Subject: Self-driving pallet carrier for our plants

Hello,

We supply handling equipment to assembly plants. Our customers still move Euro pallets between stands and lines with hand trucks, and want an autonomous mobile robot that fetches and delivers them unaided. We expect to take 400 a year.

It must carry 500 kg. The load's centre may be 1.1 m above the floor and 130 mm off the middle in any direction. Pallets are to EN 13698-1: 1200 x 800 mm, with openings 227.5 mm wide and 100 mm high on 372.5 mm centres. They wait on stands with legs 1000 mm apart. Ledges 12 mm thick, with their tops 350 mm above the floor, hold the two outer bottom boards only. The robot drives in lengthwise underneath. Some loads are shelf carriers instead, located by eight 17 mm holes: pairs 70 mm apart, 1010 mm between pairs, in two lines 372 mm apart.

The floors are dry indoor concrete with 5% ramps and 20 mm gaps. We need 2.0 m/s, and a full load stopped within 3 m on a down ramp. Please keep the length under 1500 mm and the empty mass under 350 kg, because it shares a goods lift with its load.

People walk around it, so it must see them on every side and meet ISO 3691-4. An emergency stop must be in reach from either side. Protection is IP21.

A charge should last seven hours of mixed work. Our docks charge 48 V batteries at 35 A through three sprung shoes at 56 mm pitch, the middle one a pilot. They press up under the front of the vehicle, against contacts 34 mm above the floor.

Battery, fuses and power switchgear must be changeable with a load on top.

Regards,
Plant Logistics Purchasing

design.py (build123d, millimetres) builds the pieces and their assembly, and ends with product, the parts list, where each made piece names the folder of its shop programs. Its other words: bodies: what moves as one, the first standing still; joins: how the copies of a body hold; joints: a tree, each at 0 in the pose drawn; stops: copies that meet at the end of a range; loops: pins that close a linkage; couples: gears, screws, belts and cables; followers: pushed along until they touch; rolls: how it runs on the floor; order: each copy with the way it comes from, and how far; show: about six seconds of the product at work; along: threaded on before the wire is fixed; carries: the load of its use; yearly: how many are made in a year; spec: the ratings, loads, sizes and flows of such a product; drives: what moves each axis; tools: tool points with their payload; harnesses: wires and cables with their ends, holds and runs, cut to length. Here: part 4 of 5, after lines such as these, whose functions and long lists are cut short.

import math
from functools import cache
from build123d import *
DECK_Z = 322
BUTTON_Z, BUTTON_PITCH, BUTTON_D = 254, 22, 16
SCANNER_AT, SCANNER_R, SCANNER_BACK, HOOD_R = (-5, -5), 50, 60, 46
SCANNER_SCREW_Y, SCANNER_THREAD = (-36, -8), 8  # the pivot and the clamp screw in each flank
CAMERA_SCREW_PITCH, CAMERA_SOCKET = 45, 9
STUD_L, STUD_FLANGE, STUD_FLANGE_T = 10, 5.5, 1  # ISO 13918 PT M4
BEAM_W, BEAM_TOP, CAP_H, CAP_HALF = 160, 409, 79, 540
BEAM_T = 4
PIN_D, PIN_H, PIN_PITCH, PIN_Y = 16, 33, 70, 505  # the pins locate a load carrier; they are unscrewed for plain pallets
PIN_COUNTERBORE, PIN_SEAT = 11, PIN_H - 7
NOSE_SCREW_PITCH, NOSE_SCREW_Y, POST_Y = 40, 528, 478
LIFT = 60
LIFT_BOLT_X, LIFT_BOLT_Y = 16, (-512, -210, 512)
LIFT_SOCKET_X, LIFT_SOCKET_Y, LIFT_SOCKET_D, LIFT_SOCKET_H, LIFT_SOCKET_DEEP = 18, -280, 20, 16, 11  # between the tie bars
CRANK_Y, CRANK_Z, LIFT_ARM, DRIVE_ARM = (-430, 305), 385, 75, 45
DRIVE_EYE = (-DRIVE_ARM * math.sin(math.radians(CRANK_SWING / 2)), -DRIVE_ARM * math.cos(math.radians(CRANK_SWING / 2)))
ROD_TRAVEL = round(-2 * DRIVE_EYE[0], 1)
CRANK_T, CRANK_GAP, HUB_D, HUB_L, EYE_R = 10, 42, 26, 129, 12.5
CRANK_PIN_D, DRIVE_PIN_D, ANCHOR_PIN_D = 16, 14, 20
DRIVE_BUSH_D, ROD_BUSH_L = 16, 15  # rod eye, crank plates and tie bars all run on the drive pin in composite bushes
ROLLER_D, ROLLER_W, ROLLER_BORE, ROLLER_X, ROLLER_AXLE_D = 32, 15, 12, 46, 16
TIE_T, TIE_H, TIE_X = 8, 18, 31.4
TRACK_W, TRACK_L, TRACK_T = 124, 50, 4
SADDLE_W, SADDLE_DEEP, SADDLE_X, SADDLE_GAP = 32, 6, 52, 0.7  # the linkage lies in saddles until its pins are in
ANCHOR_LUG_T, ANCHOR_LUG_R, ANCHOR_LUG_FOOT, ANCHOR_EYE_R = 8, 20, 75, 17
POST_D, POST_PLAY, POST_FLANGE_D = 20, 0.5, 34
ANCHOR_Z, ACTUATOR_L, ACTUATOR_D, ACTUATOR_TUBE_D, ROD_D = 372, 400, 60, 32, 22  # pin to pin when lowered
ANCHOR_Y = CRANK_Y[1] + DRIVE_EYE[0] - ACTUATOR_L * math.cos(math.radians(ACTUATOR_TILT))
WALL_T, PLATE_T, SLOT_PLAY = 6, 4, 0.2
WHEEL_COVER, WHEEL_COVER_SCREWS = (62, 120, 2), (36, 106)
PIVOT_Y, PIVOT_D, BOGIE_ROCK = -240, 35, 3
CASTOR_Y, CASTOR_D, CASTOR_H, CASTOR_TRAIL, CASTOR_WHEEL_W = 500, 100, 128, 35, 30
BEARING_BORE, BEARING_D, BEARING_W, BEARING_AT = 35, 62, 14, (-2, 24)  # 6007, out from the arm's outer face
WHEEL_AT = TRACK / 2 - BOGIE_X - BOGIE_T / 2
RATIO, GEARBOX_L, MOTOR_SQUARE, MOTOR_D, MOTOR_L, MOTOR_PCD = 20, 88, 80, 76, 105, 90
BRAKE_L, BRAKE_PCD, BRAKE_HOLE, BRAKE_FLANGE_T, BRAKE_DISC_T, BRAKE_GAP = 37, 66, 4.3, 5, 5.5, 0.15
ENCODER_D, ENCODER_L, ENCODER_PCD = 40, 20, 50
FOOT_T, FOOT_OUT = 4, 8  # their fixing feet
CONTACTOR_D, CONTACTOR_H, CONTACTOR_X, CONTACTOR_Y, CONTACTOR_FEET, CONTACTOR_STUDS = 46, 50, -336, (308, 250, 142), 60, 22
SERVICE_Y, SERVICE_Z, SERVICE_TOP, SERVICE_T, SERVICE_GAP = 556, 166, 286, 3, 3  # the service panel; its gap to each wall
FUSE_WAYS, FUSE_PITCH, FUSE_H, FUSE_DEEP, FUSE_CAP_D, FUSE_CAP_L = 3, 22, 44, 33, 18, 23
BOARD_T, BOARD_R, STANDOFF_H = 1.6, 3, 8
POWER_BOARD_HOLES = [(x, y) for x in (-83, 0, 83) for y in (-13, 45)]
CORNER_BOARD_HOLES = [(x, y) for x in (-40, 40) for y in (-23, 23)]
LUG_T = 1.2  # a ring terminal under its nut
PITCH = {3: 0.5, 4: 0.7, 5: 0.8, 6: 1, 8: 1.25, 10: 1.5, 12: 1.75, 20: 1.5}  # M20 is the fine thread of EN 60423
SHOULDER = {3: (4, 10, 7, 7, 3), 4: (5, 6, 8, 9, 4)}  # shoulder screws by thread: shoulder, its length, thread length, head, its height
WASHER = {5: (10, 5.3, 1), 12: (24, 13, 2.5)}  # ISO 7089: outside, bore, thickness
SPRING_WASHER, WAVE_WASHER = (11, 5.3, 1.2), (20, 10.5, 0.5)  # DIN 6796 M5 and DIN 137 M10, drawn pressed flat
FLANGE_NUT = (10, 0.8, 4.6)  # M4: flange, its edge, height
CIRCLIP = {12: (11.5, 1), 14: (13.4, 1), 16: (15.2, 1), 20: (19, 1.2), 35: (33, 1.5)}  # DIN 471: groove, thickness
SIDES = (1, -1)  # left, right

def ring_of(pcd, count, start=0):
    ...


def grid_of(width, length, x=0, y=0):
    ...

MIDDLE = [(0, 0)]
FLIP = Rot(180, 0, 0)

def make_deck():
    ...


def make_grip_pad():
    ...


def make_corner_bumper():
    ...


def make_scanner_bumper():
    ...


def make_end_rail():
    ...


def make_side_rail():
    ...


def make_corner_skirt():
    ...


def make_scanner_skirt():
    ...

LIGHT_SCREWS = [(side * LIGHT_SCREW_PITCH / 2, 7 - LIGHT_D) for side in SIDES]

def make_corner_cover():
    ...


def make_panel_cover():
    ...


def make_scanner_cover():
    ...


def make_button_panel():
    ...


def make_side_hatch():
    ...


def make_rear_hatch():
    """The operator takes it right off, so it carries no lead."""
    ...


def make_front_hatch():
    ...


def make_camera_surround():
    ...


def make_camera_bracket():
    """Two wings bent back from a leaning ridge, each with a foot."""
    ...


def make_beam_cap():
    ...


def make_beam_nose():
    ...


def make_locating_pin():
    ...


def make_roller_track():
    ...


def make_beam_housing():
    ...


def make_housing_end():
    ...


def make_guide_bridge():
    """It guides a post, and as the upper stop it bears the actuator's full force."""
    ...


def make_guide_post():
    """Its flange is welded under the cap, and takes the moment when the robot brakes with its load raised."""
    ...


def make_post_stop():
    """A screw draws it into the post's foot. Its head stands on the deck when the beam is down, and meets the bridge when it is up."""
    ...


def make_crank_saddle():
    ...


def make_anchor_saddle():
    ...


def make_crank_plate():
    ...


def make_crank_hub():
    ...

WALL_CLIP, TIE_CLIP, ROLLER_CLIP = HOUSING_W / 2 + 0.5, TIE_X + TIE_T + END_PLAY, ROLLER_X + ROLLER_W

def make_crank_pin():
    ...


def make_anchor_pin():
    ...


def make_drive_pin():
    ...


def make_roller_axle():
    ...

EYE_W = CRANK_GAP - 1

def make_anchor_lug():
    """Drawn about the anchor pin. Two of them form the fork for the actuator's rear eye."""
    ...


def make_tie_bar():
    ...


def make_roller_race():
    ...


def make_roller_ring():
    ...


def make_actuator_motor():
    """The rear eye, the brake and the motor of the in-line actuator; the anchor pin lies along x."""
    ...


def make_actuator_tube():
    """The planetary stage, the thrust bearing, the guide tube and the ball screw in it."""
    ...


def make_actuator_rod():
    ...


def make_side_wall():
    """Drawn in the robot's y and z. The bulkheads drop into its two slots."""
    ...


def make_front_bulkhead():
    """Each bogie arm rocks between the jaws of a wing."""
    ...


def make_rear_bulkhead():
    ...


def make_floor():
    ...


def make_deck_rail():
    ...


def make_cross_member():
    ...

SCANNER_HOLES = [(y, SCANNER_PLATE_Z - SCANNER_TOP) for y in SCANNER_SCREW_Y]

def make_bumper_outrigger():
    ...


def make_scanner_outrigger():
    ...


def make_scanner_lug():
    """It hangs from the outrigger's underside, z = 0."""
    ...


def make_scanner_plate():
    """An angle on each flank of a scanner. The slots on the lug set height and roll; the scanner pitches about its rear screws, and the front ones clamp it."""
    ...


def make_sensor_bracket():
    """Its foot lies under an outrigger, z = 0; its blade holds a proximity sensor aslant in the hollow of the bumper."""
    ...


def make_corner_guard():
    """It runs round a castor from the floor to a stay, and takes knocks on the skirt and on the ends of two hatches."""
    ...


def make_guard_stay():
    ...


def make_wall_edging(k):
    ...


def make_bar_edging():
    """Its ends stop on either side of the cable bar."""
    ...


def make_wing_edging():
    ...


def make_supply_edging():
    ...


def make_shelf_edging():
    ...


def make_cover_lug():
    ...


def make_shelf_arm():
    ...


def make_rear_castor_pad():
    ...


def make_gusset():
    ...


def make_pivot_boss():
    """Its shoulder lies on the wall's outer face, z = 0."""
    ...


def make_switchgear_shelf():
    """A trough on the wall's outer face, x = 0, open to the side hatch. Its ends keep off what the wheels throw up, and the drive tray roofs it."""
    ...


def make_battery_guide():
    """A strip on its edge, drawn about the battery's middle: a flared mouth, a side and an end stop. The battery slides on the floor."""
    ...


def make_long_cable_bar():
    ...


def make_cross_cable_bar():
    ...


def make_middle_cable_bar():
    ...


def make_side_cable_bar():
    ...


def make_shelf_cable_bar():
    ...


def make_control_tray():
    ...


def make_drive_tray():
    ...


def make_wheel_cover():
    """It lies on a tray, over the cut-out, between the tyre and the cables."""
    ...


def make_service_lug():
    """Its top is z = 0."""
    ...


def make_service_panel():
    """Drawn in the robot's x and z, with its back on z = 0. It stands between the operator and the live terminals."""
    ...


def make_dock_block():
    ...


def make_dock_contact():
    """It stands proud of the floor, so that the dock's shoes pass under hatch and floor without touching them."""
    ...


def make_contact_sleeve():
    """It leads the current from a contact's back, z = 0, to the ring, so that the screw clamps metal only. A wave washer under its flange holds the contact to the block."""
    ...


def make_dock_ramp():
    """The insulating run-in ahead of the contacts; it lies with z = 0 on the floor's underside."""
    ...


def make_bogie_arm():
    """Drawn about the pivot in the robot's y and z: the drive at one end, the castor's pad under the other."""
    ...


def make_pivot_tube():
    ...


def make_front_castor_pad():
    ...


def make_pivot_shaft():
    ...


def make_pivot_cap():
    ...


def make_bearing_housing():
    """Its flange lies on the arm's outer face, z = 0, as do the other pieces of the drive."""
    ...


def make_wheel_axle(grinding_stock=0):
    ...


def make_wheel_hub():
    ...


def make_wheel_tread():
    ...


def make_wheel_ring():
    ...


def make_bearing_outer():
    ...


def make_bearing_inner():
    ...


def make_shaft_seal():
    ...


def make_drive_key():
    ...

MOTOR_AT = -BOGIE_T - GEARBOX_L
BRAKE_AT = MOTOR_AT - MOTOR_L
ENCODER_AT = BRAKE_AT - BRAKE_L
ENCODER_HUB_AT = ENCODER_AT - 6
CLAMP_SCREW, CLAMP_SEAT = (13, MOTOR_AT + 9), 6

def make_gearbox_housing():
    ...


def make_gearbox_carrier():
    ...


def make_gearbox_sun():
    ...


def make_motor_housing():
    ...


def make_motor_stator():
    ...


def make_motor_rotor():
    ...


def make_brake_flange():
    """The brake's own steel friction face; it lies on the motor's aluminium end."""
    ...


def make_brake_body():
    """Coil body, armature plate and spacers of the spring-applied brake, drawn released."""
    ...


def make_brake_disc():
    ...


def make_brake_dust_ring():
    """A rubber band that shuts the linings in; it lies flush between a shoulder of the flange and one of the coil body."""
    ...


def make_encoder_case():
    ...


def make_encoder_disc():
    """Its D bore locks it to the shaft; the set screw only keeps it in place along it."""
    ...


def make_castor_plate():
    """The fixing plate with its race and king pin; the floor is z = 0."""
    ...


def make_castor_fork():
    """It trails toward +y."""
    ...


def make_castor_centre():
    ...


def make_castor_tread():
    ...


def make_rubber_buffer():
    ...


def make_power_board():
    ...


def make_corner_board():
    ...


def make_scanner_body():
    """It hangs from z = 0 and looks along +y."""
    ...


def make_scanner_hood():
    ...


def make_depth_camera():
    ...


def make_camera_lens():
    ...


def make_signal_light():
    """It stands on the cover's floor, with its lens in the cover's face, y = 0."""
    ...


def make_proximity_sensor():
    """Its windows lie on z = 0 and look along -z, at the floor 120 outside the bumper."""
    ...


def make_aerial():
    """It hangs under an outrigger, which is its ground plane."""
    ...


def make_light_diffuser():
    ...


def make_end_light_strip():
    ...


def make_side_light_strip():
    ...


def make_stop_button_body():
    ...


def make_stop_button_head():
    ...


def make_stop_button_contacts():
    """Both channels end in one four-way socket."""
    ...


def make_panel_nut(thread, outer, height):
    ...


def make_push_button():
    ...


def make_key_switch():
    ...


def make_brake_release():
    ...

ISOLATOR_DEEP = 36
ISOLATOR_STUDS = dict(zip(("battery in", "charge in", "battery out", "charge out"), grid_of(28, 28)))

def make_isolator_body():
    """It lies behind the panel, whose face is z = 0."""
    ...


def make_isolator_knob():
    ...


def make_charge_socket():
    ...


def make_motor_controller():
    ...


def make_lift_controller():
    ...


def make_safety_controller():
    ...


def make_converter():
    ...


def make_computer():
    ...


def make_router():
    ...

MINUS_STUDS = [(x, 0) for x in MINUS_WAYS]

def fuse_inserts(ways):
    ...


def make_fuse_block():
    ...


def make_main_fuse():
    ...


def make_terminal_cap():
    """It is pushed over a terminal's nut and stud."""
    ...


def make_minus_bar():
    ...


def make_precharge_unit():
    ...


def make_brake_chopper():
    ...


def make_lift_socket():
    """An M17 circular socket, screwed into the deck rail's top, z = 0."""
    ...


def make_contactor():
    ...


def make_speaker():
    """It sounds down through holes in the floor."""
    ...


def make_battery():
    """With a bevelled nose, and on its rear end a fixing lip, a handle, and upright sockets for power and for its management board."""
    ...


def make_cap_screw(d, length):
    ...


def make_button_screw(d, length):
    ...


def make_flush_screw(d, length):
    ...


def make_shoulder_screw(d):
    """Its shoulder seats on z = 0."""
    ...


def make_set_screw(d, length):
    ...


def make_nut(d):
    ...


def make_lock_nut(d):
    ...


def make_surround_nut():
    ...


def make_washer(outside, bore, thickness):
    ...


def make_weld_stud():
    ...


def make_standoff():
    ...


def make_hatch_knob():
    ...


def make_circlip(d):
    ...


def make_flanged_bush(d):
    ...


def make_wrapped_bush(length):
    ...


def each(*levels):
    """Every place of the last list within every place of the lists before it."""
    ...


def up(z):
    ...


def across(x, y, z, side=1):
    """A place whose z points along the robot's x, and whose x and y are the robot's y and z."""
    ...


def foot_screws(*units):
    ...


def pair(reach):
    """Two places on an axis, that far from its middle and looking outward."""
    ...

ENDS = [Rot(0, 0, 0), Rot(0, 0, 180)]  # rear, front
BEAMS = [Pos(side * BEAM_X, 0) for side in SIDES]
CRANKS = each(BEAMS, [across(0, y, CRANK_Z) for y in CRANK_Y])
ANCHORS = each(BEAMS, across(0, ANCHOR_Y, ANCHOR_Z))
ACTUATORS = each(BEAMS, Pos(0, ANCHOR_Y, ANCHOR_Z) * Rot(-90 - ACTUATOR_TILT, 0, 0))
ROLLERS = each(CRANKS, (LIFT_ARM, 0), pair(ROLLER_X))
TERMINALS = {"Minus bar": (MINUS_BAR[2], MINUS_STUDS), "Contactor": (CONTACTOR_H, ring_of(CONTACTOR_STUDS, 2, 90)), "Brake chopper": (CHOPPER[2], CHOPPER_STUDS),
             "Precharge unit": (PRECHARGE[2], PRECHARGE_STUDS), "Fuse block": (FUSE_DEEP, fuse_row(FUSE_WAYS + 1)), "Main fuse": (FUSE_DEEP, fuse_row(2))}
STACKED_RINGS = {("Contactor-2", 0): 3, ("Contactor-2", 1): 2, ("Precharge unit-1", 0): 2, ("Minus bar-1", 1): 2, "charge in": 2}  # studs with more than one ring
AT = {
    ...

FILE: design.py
    "Crank saddle": each(BEAMS, [across(side * SADDLE_X, y, DECK_Z + BEAM_T) for y in CRANK_Y for side in SIDES]),
    "Anchor saddle": each(BEAMS, across(0, ANCHOR_Y, DECK_Z + BEAM_T)),
    "Lift washer": each(BEAMS, [(side * LIFT_BOLT_X, y, DECK_Z + BEAM_T) for side in SIDES for y in LIFT_BOLT_Y]),
    "Crank hub": CRANKS,
    "Crank plate": each(CRANKS, [up(CRANK_GAP / 2), up(-CRANK_GAP / 2 - CRANK_T)]),
    "Crank bush": each(CRANKS, pair(HUB_L / 2)),
    "Crank pin": CRANKS,
    "Crank circlip": each(CRANKS, pair(WALL_CLIP)),
    "Roller axle": each(CRANKS, (LIFT_ARM, 0)),
    "Roller race": ROLLERS,
    "Roller ring": ROLLERS,
    "Roller circlip": each(CRANKS, (LIFT_ARM, 0), pair(ROLLER_CLIP)),
    "Drive pin": each(CRANKS, DRIVE_EYE),
    "Drive circlip": each(CRANKS, DRIVE_EYE, pair(TIE_CLIP)),
    "Tie bar": each(BEAMS, across(0, sum(CRANK_Y) / 2, CRANK_Z), DRIVE_EYE, pair(TIE_X)),
    "Anchor pin": ANCHORS,
    "Anchor lug": each(ANCHORS, [up(CRANK_GAP / 2), up(-CRANK_GAP / 2 - ANCHOR_LUG_T)]),
    "Anchor circlip": each(ANCHORS, pair(WALL_CLIP)),
    **{name: ACTUATORS for name in ("Actuator motor", "Actuator tube", "Actuator rod")},
    "Beam cap": each(BEAMS, up(BEAM_TOP)),
    "Roller track": each(BEAMS, [(0, y + LIFT_ARM - 15, BEAM_TOP - BEAM_T - TRACK_T) for y in CRANK_Y]),
    "Beam nose": each(BEAMS, ENDS, (0, CAP_HALF, BEAM_TOP)),
    "Cap screw": each(BEAMS, ENDS, up(BEAM_TOP), [(side * NOSE_SCREW_PITCH / 2, NOSE_SCREW_Y) for side in SIDES]),
    "Post screw": each(BEAMS, ENDS, (0, POST_Y, BEAM_TOP)),
    "Locating pin": each(BEAMS, up(BEAM_TOP), grid_of(PIN_PITCH, 2 * PIN_Y)),
}

AT |= {
    "Lift bolt": each(AT["Lift washer"], up(WASHER[12][2])),
    "Scanner screw": each(AT["Scanner washer"], up(WASHER[5][2])),
    "Scanner plate screw": each(AT["Scanner plate washer"], up(WASHER[5][2])),
    "Contact nut": each(AT["Contact washer"], up(SPRING_WASHER[2])),
    "Wheel cover screw": each(AT["Wheel cover"], up(WHEEL_COVER[2]), grid_of(*WHEEL_COVER_SCREWS)),
    "Drive bush": each(AT["Crank plate"], DRIVE_EYE),
    "Rod bush": each(AT["Drive pin"][1::2], pair(EYE_W / 2 - ROD_BUSH_L)),
    "Pin screw": each(AT["Locating pin"], up(PIN_SEAT)),
    "Tie bush": each(AT["Tie bar"], [(side * (CRANK_Y[1] - CRANK_Y[0]) / 2, 0) for side in SIDES]),
    "Control unit screw": foot_screws("Safety controller", "Converter"),
    "Drive unit screw": foot_screws("Motor controller", "Lift controller"),
    "Front unit screw": foot_screws("Computer", "Router"),
    "Switchgear screw": foot_screws("Minus bar", "Precharge unit", "Brake chopper") + each(AT["Contactor"], up(FOOT_T), ring_of(CONTACTOR_FEET, 2, 90)),
    "Terminal nut": [unit * Pos(*spot, z + LUG_T * STACKED_RINGS.get((f"{name}-{n}", k), 1))
                     for name, (z, studs) in TERMINALS.items() for n, unit in enumerate(AT[name], 1) for k, spot in enumerate(studs)],
    "Fuse holder screw": each(AT["Fuse block"], up(-SERVICE_T), fuse_inserts(FUSE_WAYS), FLIP) + each(AT["Main fuse"], up(-SERVICE_T), fuse_inserts(1), FLIP),
    "Isolator terminal nut": each(AT["Isolator body"], [(*spot, -ISOLATOR_DEEP - LUG_T * STACKED_RINGS.get(name, 1)) for name, spot in ISOLATOR_STUDS.items()], FLIP),
    "Power board standoff": each(AT["Power board"], up(-STANDOFF_H), POWER_BOARD_HOLES),
    "Power board screw": each(AT["Power board"], up(BOARD_T), POWER_BOARD_HOLES),
    "Corner board standoff": each(AT["Corner board"], up(-STANDOFF_H), CORNER_BOARD_HOLES),
    "Corner board screw": each(AT["Corner board"], up(BOARD_T), CORNER_BOARD_HOLES),
}
PLUS_NUTS = slice(len(MINUS_STUDS), None)
AT["Terminal cap"] = AT["Terminal nut"][PLUS_NUTS] + AT["Isolator terminal nut"]


def copies(name, piece):
    return [place * piece for place in AT[name]]


if __name__ == "__main__":
    assembly = Compound(children=[
        *copies("Floor", make_floor()),  # Floor
        *copies("Side wall", make_side_wall()),  # Side wall
        *copies("Front bulkhead", make_front_bulkhead()),  # Front bulkhead
        *copies("Rear bulkhead", make_rear_bulkhead()),  # Rear bulkhead
        *copies("Deck rail", make_deck_rail()),  # Deck rail
        *copies("Cross member", make_cross_member()),  # Cross member
        *copies("Bumper outrigger", make_bumper_outrigger()),  # Bumper outrigger
        *copies("Scanner outrigger", make_scanner_outrigger()),  # Scanner outrigger
        *copies("Cover lug", make_cover_lug()),  # Cover lug
        *copies("Shelf arm", make_shelf_arm()),  # Shelf arm
        *copies("Rear castor pad", make_rear_castor_pad()),  # Rear castor pad
        *copies("Gusset", make_gusset()),  # Gusset
        *copies("Pivot boss", make_pivot_boss()),  # Pivot boss
        *copies("Battery guide", make_battery_guide()),  # Battery guide
        *copies("Service lug", make_service_lug()),  # Service lug
        *copies("Scanner lug", make_scanner_lug()),  # Scanner lug
        *copies("Switchgear shelf", make_switchgear_shelf()),  # Switchgear shelf
        *copies("Long cable bar", make_long_cable_bar()),  # Long cable bar
        *copies("Cross cable bar", make_cross_cable_bar()),  # Cross cable bar
        *copies("Middle cable bar", make_middle_cable_bar()),  # Middle cable bar
        *copies("Side cable bar", make_side_cable_bar()),  # Side cable bar
        *copies("Shelf cable bar", make_shelf_cable_bar()),  # Shelf cable bar
        *copies("Shelf edging", make_shelf_edging()),  # Shelf edging
        *copies("Supply edging", make_supply_edging()),  # Supply edging
        *copies("Front edging", make_wall_edging(1)),  # Front edging
        *copies("Middle edging", make_wall_edging(2)),  # Middle edging
        *copies("Rear edging", make_wall_edging(3)),  # Rear edging
        *copies("Wing edging", make_wing_edging()),  # Wing edging
        *copies("Bar edging", make_bar_edging()),  # Bar edging
        *copies("Corner guard", make_corner_guard()),  # Corner guard
        *copies("Guard screw", make_flush_screw(5, 10)),  # Guard screw
        *copies("Guard stay", make_guard_stay()),  # Guard stay
        *copies("Stay foot screw", make_button_screw(6, 16)),  # Stay foot screw
        *copies("Stay top screw", make_cap_screw(6, 40)),  # Stay top screw
        *copies("Rubber buffer", make_rubber_buffer()),  # Rubber buffer
        *copies("Pivot shaft", make_pivot_shaft()),  # Pivot shaft
        *copies("Pivot cap", make_pivot_cap()),  # Pivot cap
        *copies("Pivot screw", make_cap_screw(10, 20)),  # Pivot screw
        *copies("Shaft set screw", make_set_screw(8, 10)),  # Shaft set screw
        *copies("Bogie arm", make_bogie_arm()),  # Bogie arm
        *copies("Pivot tube", make_pivot_tube()),  # Pivot tube
        *copies("Pivot bush", make_flanged_bush(PIVOT_D)),  # Pivot bush
        *copies("Front castor pad", make_front_castor_pad()),  # Front castor pad
        *copies("Bearing housing", make_bearing_housing()),  # Bearing housing
        *copies("Wheel bearing outer", make_bearing_outer()),  # Wheel bearing outer
        *copies("Wheel bearing inner", make_bearing_inner()),  # Wheel bearing inner
        *copies("Shaft seal", make_shaft_seal()),  # Shaft seal
        *copies("Wheel axle", make_wheel_axle()),  # Wheel axle
        *copies("Axle circlip", make_circlip(BEARING_BORE)),  # Axle circlip
        *copies("Wheel hub", make_wheel_hub()),  # Wheel hub
        *copies("Wheel tread", make_wheel_tread()),  # Wheel tread
        *copies("Wheel ring", make_wheel_ring()),  # Wheel ring
        *copies("Wheel screw", make_cap_screw(8, 20)),  # Wheel screw
        *copies("Housing screw", make_cap_screw(8, 25)),  # Housing screw
        *copies("Drive key", make_drive_key()),  # Drive key
        *copies("Gearbox housing", make_gearbox_housing()),  # Gearbox housing
        *copies("Gearbox carrier", make_gearbox_carrier()),  # Gearbox carrier
        *copies("Gearbox sun", make_gearbox_sun()),  # Gearbox sun
        *copies("Clamp screw", make_cap_screw(4, 16)),  # Clamp screw
        *copies("Gearbox screw", make_cap_screw(8, 25)),  # Gearbox screw
        *copies("Motor housing", make_motor_housing()),  # Motor housing
        *copies("Motor stator", make_motor_stator()),  # Motor stator
        *copies("Motor rotor", make_motor_rotor()),  # Motor rotor
        *copies("Motor screw", make_cap_screw(5, 16)),  # Motor screw
        *copies("Brake flange", make_brake_flange()),  # Brake flange
        *copies("Brake body", make_brake_body()),  # Brake body
        *copies("Brake disc", make_brake_disc()),  # Brake disc
        *copies("Brake dust ring", make_brake_dust_ring()),  # Brake dust ring
        *copies("Brake screw", make_cap_screw(4, 45)),  # Brake screw
        *copies("Encoder case", make_encoder_case()),  # Encoder case
        *copies("Encoder disc", make_encoder_disc()),  # Encoder disc
        *copies("Encoder set screw", make_set_screw(3, 4)),  # Encoder set screw
        *copies("Encoder screw", make_cap_screw(3, 8)),  # Encoder screw
        *copies("Castor plate", make_castor_plate()),  # Castor plate
        *copies("Castor fork", make_castor_fork()),  # Castor fork
        *copies("Castor centre", make_castor_centre()),  # Castor centre
        *copies("Castor tread", make_castor_tread()),  # Castor tread
        *copies("Castor screw", make_cap_screw(10, 20)),  # Castor screw
        *copies("Battery", make_battery()),  # Battery
        *copies("Battery screw", make_cap_screw(5, 8)),  # Battery screw
        *copies("Control tray", make_control_tray()),  # Control tray
        *copies("Drive tray", make_drive_tray()),  # Drive tray
        *copies("Tray screw", make_cap_screw(6, 16)),  # Tray screw
        *copies("Wheel cover", make_wheel_cover()),  # Wheel cover
        *copies("Wheel cover screw", make_button_screw(4, 6)),  # Wheel cover screw
        *copies("Safety controller", make_safety_controller()),  # Safety controller
        *copies("Converter", make_converter()),  # Converter
        *copies("Control unit screw", make_cap_screw(4, 8)),  # Control unit screw
        *copies("Power board", make_power_board()),  # Power board
        *copies("Power board standoff", make_standoff()),  # Power board standoff
        *copies("Power board screw", make_button_screw(3, 6)),  # Power board screw
        *copies("Motor controller", make_motor_controller()),  # Motor controller
        *copies("Lift controller", make_lift_controller()),  # Lift controller
        *copies("Drive unit screw", make_cap_screw(4, 8)),  # Drive unit screw
        *copies("Computer", make_computer()),  # Computer
        *copies("Router", make_router()),  # Router
        *copies("Front unit screw", make_cap_screw(4, 10)),  # Front unit screw
        *copies("Contactor", make_contactor()),  # Contactor
        *copies("Fuse block", make_fuse_block()),  # Fuse block
        *copies("Main fuse", make_main_fuse()),  # Main fuse
        *copies("Fuse holder screw", make_button_screw(4, 10)),  # Fuse holder screw
        *copies("Minus bar", make_minus_bar()),  # Minus bar
        *copies("Precharge unit", make_precharge_unit()),  # Precharge unit
        *copies("Brake chopper", make_brake_chopper()),  # Brake chopper
        *copies("Switchgear screw", make_cap_screw(4, 8)),  # Switchgear screw
        *copies("Terminal nut", make_lock_nut(6)),  # Terminal nut
        *copies("Terminal cap", make_terminal_cap()),  # Terminal cap
        *copies("Service panel", make_service_panel()),  # Service panel
        *copies("Service panel screw", make_button_screw(5, 12)),  # Service panel screw
        *copies("Isolator body", make_isolator_body()),  # Isolator body
        *copies("Isolator knob", make_isolator_knob()),  # Isolator knob
        *copies("Isolator nut", make_panel_nut(22, 29, 6)),  # Isolator nut
        *copies("Isolator terminal nut", make_lock_nut(6)),  # Isolator terminal nut
        *copies("Charge socket", make_charge_socket()),  # Charge socket
        *copies("Charge socket nut", make_panel_nut(32, 41, 6)),  # Charge socket nut
        *copies("Brake release", make_brake_release()),  # Brake release
        *copies("Brake release nut", make_panel_nut(BUTTON_D, 20, 3)),  # Brake release nut
        *copies("Dock block", make_dock_block()),  # Dock block
        *copies("Dock screw", make_cap_screw(4, 16)),  # Dock screw
        *copies("Dock contact", make_dock_contact()),  # Dock contact
        *copies("Contact screw", make_flush_screw(5, 40)),  # Contact screw
        *copies("Contact sleeve", make_contact_sleeve()),  # Contact sleeve
        *copies("Sleeve washer", make_washer(*WAVE_WASHER)),  # Sleeve washer
        *copies("Contact washer", make_washer(*SPRING_WASHER)),  # Contact washer
        *copies("Contact nut", make_nut(5)),  # Contact nut
        *copies("Dock ramp", make_dock_ramp()),  # Dock ramp
        *copies("Ramp screw", make_flush_screw(4, 10)),  # Ramp screw
        *copies("Lift socket", make_lift_socket()),  # Lift socket
        *copies("Aerial", make_aerial()),  # Aerial
        *copies("Aerial screw", make_cap_screw(3, 14)),  # Aerial screw
        *copies("Speaker", make_speaker()),  # Speaker
        *copies("Speaker screw", make_cap_screw(4, 8)),  # Speaker screw
        *copies("Corner board", make_corner_board()),  # Corner board
        *copies("Corner board standoff", make_standoff()),  # Corner board standoff
        *copies("Corner board screw", make_button_screw(3, 6)),  # Corner board screw
        *copies("Scanner body", make_scanner_body()),  # Scanner body
        *copies("Scanner hood", make_scanner_hood()),  # Scanner hood
        *copies("Scanner washer", make_washer(*WASHER[5])),  # Scanner washer
        *copies("Scanner screw", make_button_screw(5, 10)),  # Scanner screw
        *copies("Scanner plate", make_scanner_plate()),  # Scanner plate
        *copies("Scanner plate washer", make_washer(*WASHER[5])),  # Scanner plate washer
        *copies("Scanner plate screw", make_cap_screw(5, 12)),  # Scanner plate screw
        *copies("Camera bracket", make_camera_bracket()),  # Camera bracket
        *copies("Bracket screw", make_button_screw(4, 6)),  # Bracket screw
        *copies("Depth camera", make_depth_camera()),  # Depth camera
        *copies("Camera lens", make_camera_lens()),  # Camera lens
        *copies("Camera screw", make_button_screw(3, 6)),  # Camera screw
        *copies("Signal light", make_signal_light()),  # Signal light
        *copies("Light screw", make_button_screw(3, 10)),  # Light screw
        *copies("Proximity sensor", make_proximity_sensor()),  # Proximity sensor
        *copies("Sensor screw", make_button_screw(3, 10)),  # Sensor screw
        *copies("Sensor bracket", make_sensor_bracket()),  # Sensor bracket
        *copies("Sensor bracket screw", make_button_screw(3, 6)),  # Sensor bracket screw
        *copies("Stop button body", make_stop_button_body()),  # Stop button body
        *copies("Stop button head", make_stop_button_head()),  # Stop button head
        *copies("Stop button contacts", make_stop_button_contacts()),  # Stop button contacts
        *copies("Stop button nut", make_panel_nut(22, 29, 6)),  # Stop button nut
        *copies("Button panel", make_button_panel()),  # Button panel
        *copies("Panel screw", make_button_screw(3, 10)),  # Panel screw
        *copies("Panel nut", make_lock_nut(3)),  # Panel nut
        *copies("Push button", make_push_button()),  # Push button
        *copies("Key switch", make_key_switch()),  # Key switch
        *copies("Button nut", make_panel_nut(BUTTON_D, 20, 3)),  # Button nut
        *copies("End light strip", make_end_light_strip()),  # End light strip
        *copies("Light diffuser", make_light_diffuser()),  # Light diffuser
        *copies("Side light strip", make_side_light_strip()),  # Side light strip
        *copies("Corner skirt", make_corner_skirt()),  # Corner skirt
        *copies("Scanner skirt", make_scanner_skirt()),  # Scanner skirt
        *copies("Panel cover", make_panel_cover()),  # Panel cover
        *copies("Corner cover", make_corner_cover()),  # Corner cover
        *copies("Scanner cover", make_scanner_cover()),  # Scanner cover
        *copies("Cover screw", make_button_screw(4, 16)),  # Cover screw
        *copies("Cover peg", make_shoulder_screw(4)),  # Cover peg
        *copies("Front hatch", make_front_hatch()),  # Front hatch
        *copies("Rear hatch", make_rear_hatch()),  # Rear hatch
        *copies("Side hatch", make_side_hatch()),  # Side hatch
        *copies("Hatch knob", make_hatch_knob()),  # Hatch knob
        *copies("Hatch screw", make_button_screw(6, 12)),  # Hatch screw
        *copies("Hatch pin", make_shoulder_screw(3)),  # Hatch pin
        *copies("Camera surround", make_camera_surround()),  # Camera surround
        *copies("Surround stud", make_weld_stud()),  # Surround stud
        *copies("Surround nut", make_surround_nut()),  # Surround nut
        *copies("Deck", make_deck()),  # Deck
        *copies("Deck screw", make_flush_screw(6, 16)),  # Deck screw
        *copies("Grip pad", make_grip_pad()),  # Grip pad
        *copies("Corner bumper", make_corner_bumper()),  # Corner bumper
        *copies("Scanner bumper", make_scanner_bumper()),  # Scanner bumper
        *copies("End rail", make_end_rail()),  # End rail
        *copies("Side rail", make_side_rail()),  # Side rail
        *copies("Trim screw", make_button_screw(4, 8)),  # Trim screw
        *copies("Beam housing", make_beam_housing()),  # Beam housing
        *copies("Housing end", make_housing_end()),  # Housing end
        *copies("Guide bridge", make_guide_bridge()),  # Guide bridge
        *copies("Guide bush", make_flanged_bush(POST_D)),  # Guide bush
        *copies("Guide post", make_guide_post()),  # Guide post
        *copies("Post stop", make_post_stop()),  # Post stop
        *copies("Crank saddle", make_crank_saddle()),  # Crank saddle
        *copies("Anchor saddle", make_anchor_saddle()),  # Anchor saddle
        *copies("Lift washer", make_washer(*WASHER[12])),  # Lift washer
        *copies("Lift bolt", make_cap_screw(12, 30)),  # Lift bolt
        *copies("Crank hub", make_crank_hub()),  # Crank hub
        *copies("Crank plate", make_crank_plate()),  # Crank plate
        *copies("Crank bush", make_flanged_bush(CRANK_PIN_D)),  # Crank bush
        *copies("Crank pin", make_crank_pin()),  # Crank pin
        *copies("Crank circlip", make_circlip(CRANK_PIN_D)),  # Crank circlip
        *copies("Roller axle", make_roller_axle()),  # Roller axle
        *copies("Roller race", make_roller_race()),  # Roller race
        *copies("Roller ring", make_roller_ring()),  # Roller ring
        *copies("Roller circlip", make_circlip(ROLLER_BORE)),  # Roller circlip
        *copies("Drive pin", make_drive_pin()),  # Drive pin
        *copies("Drive circlip", make_circlip(DRIVE_PIN_D)),  # Drive circlip
        *copies("Tie bar", make_tie_bar()),  # Tie bar
        *copies("Tie bush", make_wrapped_bush(TIE_T)),  # Tie bush
        *copies("Drive bush", make_wrapped_bush(CRANK_T)),  # Drive bush
        *copies("Rod bush", make_wrapped_bush(ROD_BUSH_L)),  # Rod bush
        *copies("Anchor pin", make_anchor_pin()),  # Anchor pin
        *copies("Anchor lug", make_anchor_lug()),  # Anchor lug
        *copies("Anchor circlip", make_circlip(ANCHOR_PIN_D)),  # Anchor circlip
        *copies("Actuator motor", make_actuator_motor()),  # Actuator motor
        *copies("Actuator tube", make_actuator_tube()),  # Actuator tube
        *copies("Actuator rod", make_actuator_rod()),  # Actuator rod
        *copies("Beam cap", make_beam_cap()),  # Beam cap
        *copies("Roller track", make_roller_track()),  # Roller track
        *copies("Beam nose", make_beam_nose()),  # Beam nose
        *copies("Cap screw", make_flush_screw(6, 16)),  # Cap screw
        *copies("Post screw", make_flush_screw(6, 60)),  # Post screw
        *copies("Locating pin", make_locating_pin()),  # Locating pin
        *copies("Pin screw", make_cap_screw(6, 40)),  # Pin screw
    ])


# ======== The product

S355, C45, ALLOY, FREE_CUTTING = "structural steel S355", "steel C45", "alloy steel 42CrMo4", "free-cutting steel 11SMnPb30"
ALUMINIUM, ALUMINIUM_SHEET, LINED = "aluminium 6061-T6", "aluminium 5052-H32", "mild steel strip with sintered bronze and PTFE lining"
GREY, FRAME_COAT, BLACK_COAT, ZINC = "#52595d", "#3a3d40 paint", "#1b1d1f paint", "zinc steel"  # the covers are iron grey, RAL 7011
BEARING = "ball bearing 6007-2RS C3, 35 x 62 x 14"
WHEEL = "flanged drive wheel 200 x 50, polyurethane 92 Shore A on steel, 500 kg"
GEARBOX = "planetary gearbox 20:1, size 80, 120 N m, with clamping hub"
MOTOR = "brushless motor 48 V 920 W with Hall sensors, 4000 rpm, 2.2 N m at 22 A, 44 A peak"
BRAKE = "spring-applied motor brake 3 N m, 24 V 13 W, with steel friction flange and dust ring, tapped for an encoder"
ENCODER = "safety kit encoder SIL 2 PL d, sine and cosine, 1024 periods, D bore 10, 24 V"
CASTOR = "twin-wheel swivel castor 100, plate 135 x 110, 400 kg"
ISOLATOR = "two-pole battery isolator switch 60 V 100 A"
CHARGE_SOCKET = "charging socket 60 V 50 A, two poles and two pilot contacts"
RELEASE = "selector switch 16 mm, two positions, 24 V"
SCANNER = "safety laser scanner 275 degrees, 24 V 7 W"
CAMERA = "stereo depth camera 90 x 25 x 25, USB"
STOP = "two-channel emergency stop button for a 22 mm hole, 2 NC, 24 V"
ROLLER = "needle track roller bearing NATR12, 12 x 32 x 15"
ACTUATOR_FORCE = 10000
ACTUATOR = f"in-line ball screw actuator 48 V 200 W, {ACTUATOR_FORCE} N, 10 mm/s, stroke 50, with spring-applied brake, Hall sensors and settable end switches"


def made(material, finish):
    return {"material": material, "finish": finish}


def steel(finish):
    return made("mild steel S235", finish)


def bought(name, material, finish, grams, threads=()):
    return {"bought": name, "material": material, "finish": finish, "grams": grams, **({"threads": threads} if threads else {})}


def thread(d, places, z0, z1, male=False, pitch=None):
    return [{"male": male, "d": d, "pitch": pitch or PITCH[d], "from": [x, y, z0], "to": [x, y, z1]} for x, y in places]


def studs_of(unit):
    z, places = TERMINALS[unit]
    return thread(6, places, z, z + 12, True)


def circlip(d):
    groove, thick = CIRCLIP[d]
    return {**bought(f"shaft circlip DIN 471 {d} x {thick:g}", "spring steel", "blackened steel", round(0.003 * d * d * thick, 1)), "flexible": True}


def shoulder_screw(d, grams):
    shoulder, length, threaded = SHOULDER[d][:3]
    return bought(f"shoulder screw {shoulder} x {length}, M{d}, 12.9", "steel", "blackened steel", grams, thread(d, MIDDLE, 0, -threaded, True))


def edge_strip(length):
    return {**bought(f"push-on rubber grommet strip for a 6 mm panel, {length} long", "rubber", "black rubber", round(0.03 * length)), "flexible": True}


STANDOFF = bought("hexagon standoff M3 x 8, male-female", "brass", "nickel", 1.7, thread(3, MIDDLE, 0, -PLATE_T, True) + thread(3, MIDDLE, STANDOFF_H, 2))

PIECES = {
    "Floor": steel(FRAME_COAT),
    "Side wall": steel(FRAME_COAT),
    "Front bulkhead": steel(FRAME_COAT),
    "Rear bulkhead": steel(FRAME_COAT),
    "Deck rail": steel(FRAME_COAT),
    "Cross member": steel(FRAME_COAT),
    "Bumper outrigger": steel(FRAME_COAT),
    "Scanner outrigger": steel(FRAME_COAT),
    "Cover lug": steel(FRAME_COAT),
    "Shelf arm": steel(FRAME_COAT),
    "Rear castor pad": steel(FRAME_COAT),
    "Gusset": steel(FRAME_COAT),
    "Pivot boss": made(S355, FRAME_COAT),
    "Battery guide": steel(FRAME_COAT),
    "Service lug": steel(FRAME_COAT),
    "Scanner lug": steel(FRAME_COAT),
    "Switchgear shelf": steel(FRAME_COAT),
    "Long cable bar": steel(FRAME_COAT),
    "Cross cable bar": steel(FRAME_COAT),
    "Middle cable bar": steel(FRAME_COAT),
    "Side cable bar": steel(FRAME_COAT),
    "Shelf cable bar": steel(FRAME_COAT),
    "Shelf edging": edge_strip(580),
    "Supply edging": edge_strip(580),
    "Front edging": edge_strip(660),
    "Middle edging": edge_strip(470),
    "Rear edging": edge_strip(520),
    "Wing edging": edge_strip(190),
    "Bar edging": edge_strip(150),
    "Corner guard": steel(ZINC),
    "Guard screw": {"bought": "ISO10642 M5x10"},
    "Guard stay": made(FREE_CUTTING, ZINC),
    "Stay foot screw": {"bought": "ISO7380 M6x16"},
    "Stay top screw": {"bought": "ISO4762 M6x40", "finish": ZINC},
    "Rubber buffer": bought("rubber stop buffer 30 x 15, M8 stud", "rubber", "black rubber", 26, thread(8, MIDDLE, 0, 10, True)),
    "Pivot shaft": made(C45, "nickel"),
    "Pivot cap": made(FREE_CUTTING, ZINC),
    "Pivot screw": {"bought": "ISO4762 M10x20"},
    "Shaft set screw": {"bought": "ISO4026 M8x10"},
    "Bogie arm": made(S355, ZINC),
    "Pivot tube": made(S355, ZINC),
    "Pivot bush": bought("flanged composite bush 35 x 39 x 26, flange 47", LINED, "tin-plated steel", 53),
    "Front castor pad": made(S355, ZINC),
    "Bearing housing": made(ALUMINIUM, "aluminium"),
    "Wheel bearing outer": bought(BEARING, "bearing steel", "steel", 95),
    "Wheel bearing inner": bought(BEARING, "bearing steel", "steel", 60),
    "Shaft seal": bought("radial shaft seal 45 x 62 x 8", "rubber NBR", "black rubber", 20),
    "Wheel axle": made(C45, "steel"),
    "Axle circlip": circlip(BEARING_BORE),
    "Wheel hub": bought(WHEEL, "steel", ZINC, 2640),
    "Wheel tread": bought(WHEEL, "polyurethane", "#2a5f9e plastic", 410),
    "Wheel ring": steel(ZINC),
    "Wheel screw": {"bought": "ISO4762 M8x20"},
    "Housing screw": {"bought": "ISO4762 M8x25"},
    "Drive key": bought("parallel key DIN 6885 A 6 x 6 x 28", C45, "steel", 8),
    "Gearbox housing": bought(GEARBOX, "steel", "blackened steel", 1700, thread(5, ring_of(MOTOR_PCD, 4, 45), MOTOR_AT, MOTOR_AT + 12)),
    "Gearbox carrier": bought(GEARBOX, "steel", "steel", 700),
    "Gearbox sun": bought(GEARBOX, "steel", "steel", 200, [{"male": False, "d": 4, "pitch": PITCH[4], "from": [CLAMP_SCREW[0], 1, CLAMP_SCREW[1]], "to": [CLAMP_SCREW[0], 14, CLAMP_SCREW[1]]}]),
    "Clamp screw": {"bought": "ISO4762 M4x16"},
    "Gearbox screw": {"bought": "ISO4762 M8x25"},
    "Motor housing": bought(MOTOR, "aluminium", "black paint", 650, thread(4, ring_of(BRAKE_PCD, 3, 90), BRAKE_AT, BRAKE_AT + 11)),
    "Motor stator": bought(MOTOR, "electrical steel and copper", "copper", 1300),
    "Motor rotor": bought(MOTOR, "steel", "steel", 700),
    "Motor screw": {"bought": "ISO4762 M5x16"},
    "Brake flange": bought(BRAKE, C45, "steel", 165),
    "Brake body": bought(BRAKE, "mild steel S235", ZINC, 597, thread(3, ring_of(ENCODER_PCD, 2), ENCODER_AT, ENCODER_AT + 8)),
    "Brake disc": bought(BRAKE, "steel hub, aluminium disc with linings", "black linings", 53),
    "Brake dust ring": bought(BRAKE, "rubber NBR", "black rubber", 7),
    "Brake screw": {"bought": "ISO4762 M4x45"},
    "Encoder case": bought(ENCODER, "PC", "black plastic", 35),
    "Encoder disc": bought(ENCODER, "stainless steel", "stainless steel", 15,
                           [{"male": False, "d": 3, "pitch": PITCH[3], "from": [5, 0, ENCODER_HUB_AT], "to": [8, 0, ENCODER_HUB_AT]}]),
    "Encoder set screw": {"bought": "ISO4026 M3x4"},
    "Encoder screw": {"bought": "ISO4762 M3x8"},
    "Castor plate": bought(CASTOR, "steel", ZINC, 1150),
    "Castor fork": bought(CASTOR, "steel", "black paint", 950),
    "Castor centre": bought(CASTOR, "cast iron", "black paint", 600),
    "Castor tread": bought(CASTOR, "polyurethane", "grey rubber", 95),
    "Castor screw": {"bought": "ISO4762 M10x20"},
    "Battery": bought("lithium NMC battery 47.7 V 34.2 Ah with BMS, protection, thermistor, CAN and on/off input", "aluminium", "black paint", 14000),
    "Battery screw": {"bought": "ISO4762 M5x8"},
    "Control tray": steel(ZINC),
    "Drive tray": steel(ZINC),
    "Tray screw": {"bought": "ISO4762 M6x16"},
    "Wheel cover": steel(ZINC),
    "Wheel cover screw": {"bought": "ISO7380 M4x6"},
    "Safety controller": bought("safety controller 24 V 8 W with speed monitor", "PC", "yellow plastic", 950),
    "Converter": bought("DC-DC converter 48 V to 24 V, 200 W", "aluminium", "aluminium", 600),
    "Control unit screw": {"bought": "ISO4762 M4x8"},
    "Power board": made("FR4", "green"),
    "Power board standoff": STANDOFF,
    "Power board screw": {"bought": "ISO7380 M3x6"},
    "Motor controller": bought("two-channel brushless motor controller 60 V, 2 x 60 A, CAN, safe torque off", "aluminium", "black paint", 1100),
    "Lift controller": bought("two-channel synchronising actuator controller 48 V, 2 x 10 A, fused outputs, brake outputs, CAN, safe torque off", "aluminium", "aluminium", 550),
    "Drive unit screw": {"bought": "ISO4762 M4x8"},
    "Computer": bought("fanless industrial computer 24 V 35 W", "aluminium", "aluminium", 1500),
    "Router": bought("dual-band wireless router 24 V 6 W", "ABS", "white plastic", 280),
    "Front unit screw": {"bought": "ISO4762 M4x10"},
    "Contactor": bought("sealed DC contactor 100 A, coil 24 V 6 W, with mirror contact and coil socket", "PA6", "black plastic", 210, studs_of("Contactor")),
    "Fuse block": bought("three-way panel fuse holder 80 V with screw caps and fuses 50, 10 and 40 A", "PA6", "dark red plastic", 240,
                         studs_of("Fuse block") + thread(4, fuse_inserts(FUSE_WAYS), 0, 9)),
    "Main fuse": bought("panel fuse holder 80 V with screw cap and fuse 60 A", "PA6", "black plastic", 110, studs_of("Main fuse") + thread(4, fuse_inserts(1), 0, 9)),
    "Fuse holder screw": {"bought": "ISO7380 M4x10"},
    "Minus bar": bought("six-stud busbar 150 A on an insulating base", "PA6", "black plastic", 190, studs_of("Minus bar")),
    "Precharge unit": bought("precharge unit 60 V with fuse 3 A, PTC resistor 22 ohm and a relay with mirror contact, coil 24 V 1 W", "PA6", "grey plastic", 130, studs_of("Precharge unit")),
    "Brake chopper": bought("brake chopper 57 V 60 A with resistor 1 ohm, 3 kJ a stop, and thermal cut-out", "aluminium", "aluminium", 750, studs_of("Brake chopper")),
    "Switchgear screw": {"bought": "ISO4762 M4x8"},
    "Terminal nut": {"bought": "ISO7040 M6"},
    "Terminal cap": bought("insulating cap for an M6 terminal nut", "rubber", "red rubber", 1.2),
    "Service panel": steel(ZINC),
    "Service panel screw": {"bought": "ISO7380 M5x12"},
    "Isolator body": bought(ISOLATOR, "PA6", "black plastic", 240,
                            thread(22, MIDDLE, 0, 9, True, 1.5) + thread(6, ISOLATOR_STUDS.values(), -ISOLATOR_DEEP, -ISOLATOR_DEEP - 12, True)),
    "Isolator knob": bought(ISOLATOR, "PA6", "red plastic", 15),
    "Isolator nut": bought(ISOLATOR, "PA6", "black plastic", 4, thread(22, MIDDLE, 0, -6, False, 1.5)),
    "Isolator terminal nut": {"bought": "ISO7040 M6"},
    "Charge socket": bought(CHARGE_SOCKET, "PA6", "black plastic", 70, thread(32, MIDDLE, 0, -14, True, 1.5)),
    "Charge socket nut": bought(CHARGE_SOCKET, "PA6", "black plastic", 6, thread(32, MIDDLE, 0, -6, False, 1.5)),
    "Brake release": bought(RELEASE, "PA6", "black plastic", 20, thread(16, MIDDLE, 0, -14, True, 1)),
    "Brake release nut": bought(RELEASE, "brass", "nickel", 3, thread(16, MIDDLE, 0, -3, False, 1)),
    "Dock block": made("bakelite", "brown plastic"),
    "Dock screw": {"bought": "ISO4762 M4x16"},
    "Dock contact": made("copper", "nickel"),
    "Contact screw": {"bought": "ISO10642 M5x40"},
    "Contact sleeve": made("brass C360", "nickel"),
    "Sleeve washer": {"bought": "DIN137 M10"},
    "Contact washer": bought("conical spring washer DIN 6796 M5", "spring steel", ZINC, 0.7),
    "Contact nut": {"bought": "ISO4032 M5"},
    "Dock ramp": made("bakelite", "brown plastic"),
    "Ramp screw": {"bought": "ISO10642 M4x10"},
    "Lift socket": bought("circular panel socket M17, 10 poles, 60 V 8 A, thread M20 x 1.5, with its lead", "brass", "nickel", 40, thread(LIFT_SOCKET_D, MIDDLE, 0, -LIFT_SOCKET_DEEP, True)),
    "Aerial": bought("dual-band stub aerial 2.4 and 5 GHz, flange mount, with its coaxial lead", "ABS", "black plastic", 20),
    "Aerial screw": {"bought": "ISO4762 M3x14"},
    "Speaker": bought("loudspeaker 60 mm, 4 ohm, 5 W", "steel", "black paint", 160),
    "Speaker screw": {"bought": "ISO4762 M4x8"},
    "Corner board": made("FR4", "green"),
    "Corner board standoff": STANDOFF,
    "Corner board screw": {"bought": "ISO7380 M3x6"},
    "Scanner body": bought(SCANNER, "aluminium", "yellow paint", 1000,
                           [{"male": False, "d": 5, "pitch": PITCH[5], "from": [side * SCANNER_R, y, z], "to": [side * (SCANNER_R - SCANNER_THREAD), y, z]}
                            for side in SIDES for y, z in SCANNER_HOLES]),
    "Scanner hood": bought(SCANNER, "PC", "black plastic", 150),
    "Scanner washer": {"bought": "ISO7089 M5"},
    "Scanner screw": {"bought": "ISO7380 M5x10"},
    "Scanner plate": steel(ZINC),
    "Scanner plate washer": {"bought": "ISO7089 M5"},
    "Scanner plate screw": {"bought": "ISO4762 M5x12"},
    "Camera bracket": steel(ZINC),
    "Bracket screw": {"bought": "ISO7380 M4x6"},
    "Depth camera": bought(CAMERA, "aluminium", "black paint", 69, thread(3, [(0, side * CAMERA_SCREW_PITCH / 2) for side in SIDES], 0, 6)),
    "Camera lens": bought(CAMERA, "glass", "#6d7a78 plastic", 1),
    "Camera screw": {"bought": "ISO7380 M3x6"},
    "Signal light": bought("LED signal light 24 V 1.5 W, white and red", "PC", "white plastic", 35, thread(3, LIGHT_SCREWS, 0, 8)),
    "Light screw": {"bought": "ISO7380 M3x10"},
    "Proximity sensor": bought("miniature infrared proximity sensor 24 V 0.3 W, time of flight, range 500", "ABS", "black plastic", 4),
    "Sensor screw": {"bought": "ISO7380 M3x10"},
    "Sensor bracket": steel(ZINC),
    "Sensor bracket screw": {"bought": "ISO7380 M3x6"},
    "Stop button body": bought(STOP, "PA6", "black plastic", 14, thread(22, MIDDLE, -0.5, -13, True, 1.5)),
    "Stop button head": bought(STOP, "PA6", "red plastic", 9),
    "Stop button contacts": bought(STOP, "PA6", "grey plastic", 28),
    "Stop button nut": bought(STOP, "PA6", "grey plastic", 4, thread(22, MIDDLE, 0, -6, False, 1.5)),
    "Button panel": made(ALUMINIUM_SHEET, "black paint"),
    "Panel screw": {"bought": "ISO7380 M3x10"},
    "Panel nut": {"bought": "ISO10511 M3"},
    "Push button": bought("lit push button 16 mm, momentary, 24 V", "stainless steel", "stainless steel", 18, thread(16, MIDDLE, 0, -14, True, 1)),
    "Key switch": bought("key switch 16 mm, three positions, 24 V", "stainless steel", "stainless steel", 26, thread(16, MIDDLE, 0, -14, True, 1)),
    "Button nut": bought("panel nut M16 x 1", "brass", "nickel", 3, thread(16, MIDDLE, 0, -3, False, 1)),
    "End light strip": bought("RGB light strip 24 V 3 W, 350 long, self-adhesive", "PC", "#7cc4e8 plastic", 25),
    "Light diffuser": bought("opal diffuser profile 24 x 5, 350 long, self-adhesive", "PC", "#7cc4e8 plastic", 20),
    "Side light strip": bought("RGB light strip 24 V 6 W, 670 long, self-adhesive", "PC", "#7cc4e8 plastic", 50),
    "Corner skirt": made("ABS", GREY + " plastic"),
    "Scanner skirt": made("ABS", GREY + " plastic"),
    "Panel cover": made("ABS", GREY + " plastic"),
    "Corner cover": made("ABS", GREY + " plastic"),
    "Scanner cover": made("ABS", GREY + " plastic"),
    "Cover screw": {"bought": "ISO7380 M4x16"},
    "Cover peg": shoulder_screw(4, 3.5),
    "Front hatch": made(ALUMINIUM_SHEET, GREY + " paint"),
    "Rear hatch": made(ALUMINIUM_SHEET, GREY + " paint"),
    "Side hatch": made(ALUMINIUM_SHEET, GREY + " paint"),
    "Hatch knob": bought("thumb screw M6 x 12, head 26", "steel", "white plastic", 9, thread(6, MIDDLE, 0, -12, True)),
    "Hatch screw": {"bought": "ISO7380 M6x12"},
    "Hatch pin": shoulder_screw(3, 2.2),
    "Camera surround": made("ABS", "#222426 plastic"),
    "Surround stud": bought("weld stud ISO 13918 PT M4 x 10", ALUMINIUM_SHEET, "aluminium", 0.4, thread(4, MIDDLE, 2, STUD_L, True)),

    "Surround nut": bought("flange nut M4, smooth, class 8, zinc plated", "steel", ZINC, 1.5, thread(4, MIDDLE, 0, FLANGE_NUT[2])),
    "Deck": made(ALUMINIUM, "#d6d7d3 paint"),
    "Deck screw": {"bought": "ISO10642 M6x16", "finish": ZINC},
    "Grip pad": made("rubber NBR", "#8b8782 rubber"),
    "Corner bumper": made("PP", "#2a2c2e plastic"),
    "Scanner bumper": made("PP", "#2a2c2e plastic"),
    "End rail": made("PVC", "#2a2c2e plastic"),
    "Side rail": made("PVC", "#2a2c2e plastic"),
    "Trim screw": {"bought": "ISO7380 M4x8"},
    "Beam housing": steel(BLACK_COAT),
    "Housing end": steel(BLACK_COAT),
    "Guide bridge": made(S355, BLACK_COAT),
    "Guide bush": bought("flanged composite bush 20 x 23 x 11.5, flange 30", LINED, "tin-plated steel", 12),
    "Guide post": made("stainless steel 304", "stainless steel"),
    "Post stop": made(C45, ZINC),
    "Crank saddle": steel(BLACK_COAT),
    "Anchor saddle": steel(BLACK_COAT),
    "Lift washer": {"bought": "ISO7089 M12"},
    "Lift bolt": {"bought": "ISO4762 M12x30"},
    "Crank hub": made(S355, ZINC),
    "Crank plate": made(S355, ZINC),
    "Crank bush": bought("flanged composite bush 16 x 18 x 17, flange 24", LINED, "tin-plated steel", 8),
    "Crank pin": made(ALLOY, "steel"),
    "Crank circlip": circlip(CRANK_PIN_D),
    "Roller axle": made(S355, ZINC),
    "Roller race": bought(ROLLER, "bearing steel", "steel", 24),
    "Roller ring": bought(ROLLER, "bearing steel", "steel", 42),
    "Roller circlip": circlip(ROLLER_BORE),
    "Drive pin": made(ALLOY, "steel"),
    "Drive circlip": circlip(DRIVE_PIN_D),
    "Tie bar": made(S355, ZINC),
    "Tie bush": bought("wrapped composite bush 14 x 16 x 8", LINED, "tin-plated steel", 3),
    "Drive bush": bought("wrapped composite bush 14 x 16 x 10", LINED, "tin-plated steel", 3.5),
    "Rod bush": bought("wrapped composite bush 14 x 16 x 15", LINED, "tin-plated steel", 5.3),
    "Anchor pin": made(ALLOY, "steel"),
    "Anchor lug": made(S355, BLACK_COAT),
    "Anchor circlip": circlip(ANCHOR_PIN_D),
    "Actuator motor": bought(ACTUATOR, "steel", "black paint", 1900),
    "Actuator tube": bought(ACTUATOR, "aluminium", "aluminium", 1500),
    "Actuator rod": bought(ACTUATOR, "stainless steel", "chrome", 550),
    "Beam cap": steel(BLACK_COAT),
    "Roller track": made("wear steel 450 HB", "steel"),
    "Beam nose": made("aluminium A356", BLACK_COAT),
    "Cap screw": {"bought": "ISO10642 M6x16", "finish": ZINC},
    "Post screw": {"bought": "ISO10642 M6x60", "finish": ZINC},
    "Locating pin": made(FREE_CUTTING, ZINC),
    "Pin screw": {"bought": "ISO4762 M6x40", "finish": ZINC},
}
for piece_name, entry in PIECES.items():
    if "bought" not in entry:
        entry["folder"] = piece_name.lower().replace(" ", "_")


def every(*names):
    return [f"{name}-{k + 1}" for name in names for k in range(len(AT[name]))]


def share(k, of, *names):
    """The copies that belong to the k-th of so many like sub-assemblies."""
    return [copy for name in names for copy in every(name)[k * len(AT[name]) // of:(k + 1) * len(AT[name]) // of]]


def place_of(copy):
    name, _, number = copy.rpartition("-")
    return AT[name][int(number) - 1]


def listed(vector):
    return [round(v, 4) for v in vector]


def point(copy, *local):
    return listed((place_of(copy) * Pos(*local)).position)


def way(copy, *local):
    return listed((place_of(copy) * Pos(*local)).position - place_of(copy).position)


def joined(how, firsts, seconds):
    """Joins each of the firsts to its share of the seconds."""
    return [[copy, seconds[k * len(seconds) // len(firsts)], how] for k, copy in enumerate(firsts)]


# ---- Bodies and joints
X, Y, Z, DOWN = [1, 0, 0], [0, 1, 0], [0, 0, 1], [0, 0, -1]
SIDE_NAMES = ("left", "right")
CASTOR_NAMES = [f"{end} {side} castor" for end in ("front", "rear") for side in SIDE_NAMES]
bodies, joints, loops, stops, couples, followers, drives = {"frame": []}, [], [], [], [], [], []


def moving(name, parts, on, kind, at, axis, **more):
    bodies[name] = parts
    joints.append({"name": name, "type": kind, "on": on, "moves": name, "at": at, "axis": axis, **more})


for k, side in enumerate(SIDE_NAMES):
    n, bogie, wheel, rotor = k + 1, f"{side} bogie", f"{side} wheel", f"{side} rotor"
    moving(bogie, share(k, 2, "Bogie arm", "Pivot tube", "Pivot bush", "Front castor pad", "Bearing housing", "Wheel bearing outer", "Shaft seal", "Housing screw", "Gearbox housing",
                        "Gearbox screw", "Motor housing", "Motor stator", "Motor screw", "Brake flange", "Brake body", "Brake dust ring", "Brake screw", "Encoder case", "Encoder screw")
           + share(k, 4, "Castor plate", "Castor screw"), "frame", "hinge", point(f"Pivot tube-{n}", 0, 0, 0), X, range=[-BOGIE_ROCK, BOGIE_ROCK], holds_by="load")
    stops += [{"joint": bogie, "at": end * BOGIE_ROCK, "between": [f"Bogie arm-{n}", buffer]} for end, buffer in zip((-1, 1), share(k, 2, "Rubber buffer"))]
    moving(wheel, share(k, 2, "Wheel axle", "Wheel bearing inner", "Axle circlip", "Wheel hub", "Wheel tread", "Wheel ring", "Wheel screw", "Drive key", "Gearbox carrier"),
           bogie, "hinge", point(f"Wheel hub-{n}", 0, 0, WHEEL_AT), X)
    moving(rotor, share(k, 2, "Motor rotor", "Gearbox sun", "Clamp screw", "Brake disc", "Encoder disc", "Encoder set screw"), bogie, "hinge", point(f"Motor rotor-{n}", 0, 0, MOTOR_AT), X)
    couples.append({"follows": rotor, "drive": wheel, "ratio": RATIO, "between": [f"Gearbox sun-{n}", f"Gearbox carrier-{n}"], "unit": True})
    drives.append({"joint": wheel, "by": [f"Motor stator-{n}", f"Motor rotor-{n}"], "rated": 40, "peak": 81, "speed": 1146, "brake": True})

for k, castor in enumerate(CASTOR_NAMES):
    fork = f"Castor fork-{k + 1}"
    moving(castor, [fork], f"{SIDE_NAMES[k]} bogie" if k < 2 else "frame", "hinge", point(fork, 0, 0, CASTOR_H - 16), Z)
    moving(f"{castor} wheels", share(k, 4, "Castor centre", "Castor tread"), castor, "hinge", point(fork, 0, CASTOR_TRAIL, CASTOR_D / 2), X)

for k, side in enumerate(SIDE_NAMES):
    n, lift, tie, actuator, rod = k + 1, f"{side} lift", f"{side} tie bars", f"{side} actuator", f"{side} actuator rod"
    front_pin, rear_pin = share(k, 2, "Drive pin")
    # The cap only rests on the rollers, so it closes its gap to the deck by its own weight, 120 N, and can be lifted off what is caught there
    moving(lift, share(k, 2, "Beam cap", "Roller track", "Beam nose", "Cap screw", "Guide post", "Post stop", "Post screw", "Locating pin", "Pin screw"), "frame", "slide",
           point(f"Guide bush-{2 * k + 1}", 0, 0, 0), Z, range=[0, LIFT])
    stops += [{"joint": lift, "at": at, "between": [f"Post stop-{2 * k + 1}", other]} for at, other in ((0, "Deck-1"), (LIFT, f"Guide bridge-{2 * k + 1}"))]
    followers.append({"joint": lift, "between": [f"Roller track-{2 * k + 1}", f"Roller ring-{4 * k + 1}"], "toward": -1})
    for c, end in enumerate(("front", "rear"), 2 * k):
        crank = f"{side} {end} crank"
        moving(crank, share(c, 4, "Crank hub", "Crank plate", "Crank bush", "Drive bush", "Roller axle", "Roller race", "Roller circlip", "Drive pin", "Drive circlip"), "frame", "hinge",
               point(f"Crank hub-{c + 1}", 0, 0, 0), X)
        for r, ring in enumerate(share(c, 4, "Roller ring"), 1):
            moving(f"{side} {end} roller {r}", [ring], crank, "hinge", point(ring, 0, 0, ROLLER_W / 2), X)
    moving(tie, share(k, 2, "Tie bar", "Tie bush"), f"{side} rear crank", "hinge", point(rear_pin, 0, 0, 0), X)
    moving(actuator, share(k, 2, "Actuator motor", "Actuator tube"), "frame", "hinge", point(f"Anchor pin-{n}", 0, 0, 0), X)
    moving(rod, share(k, 2, "Actuator rod", "Rod bush"), actuator, "slide", point(f"Actuator rod-{n}", 0, 0, ACTUATOR_L - 50), way(f"Actuator rod-{n}", *Z), range=[0, ROD_TRAVEL])
    loops += [{"between": [tie, f"{side} front crank"], "at": point(front_pin, 0, 0, 0), "axis": X},
              {"between": [rod, f"{side} rear crank"], "at": point(rear_pin, 0, 0, 0), "axis": X}]
    # 10 kN through the cranks, less the bushes' friction, gives 4.5 kN at the beam when it is down, and more as it rises; the 60 mm take 4 s
    drives.append({"joint": rod, "by": [f"Actuator tube-{n}", f"Actuator rod-{n}"], "rated": ACTUATOR_FORCE, "peak": ACTUATOR_FORCE, "speed": 10, "brake": True})

# ---- Joins
# Screws into metal and nuts without an insert have a dry locking patch, DIN 267-28; no join names it
# "weld" is a MIG fillet, but a capacitor-discharge weld on the surround's studs
# "glue" is the adhesive backing of pads and light strips, and the cast-on bond of the bought wheels' treads
WALLS, BULKHEADS, RAILS = every("Side wall"), every("Rear bulkhead", "Front bulkhead"), every("Deck rail")
LUGS, WALL_EDGINGS = every("Cover lug"), ("Front edging", "Middle edging", "Rear edging")
HOUSING_FITTINGS = ("Housing end", "Guide bridge", "Crank saddle", "Anchor saddle", "Anchor lug")
joins = [
    *joined("weld", WALLS + every("Battery guide"), ["Floor-1"]),
    *[[copy, wall, "weld"] for wall in WALLS for copy in BULKHEADS + every("Cross cable bar")],
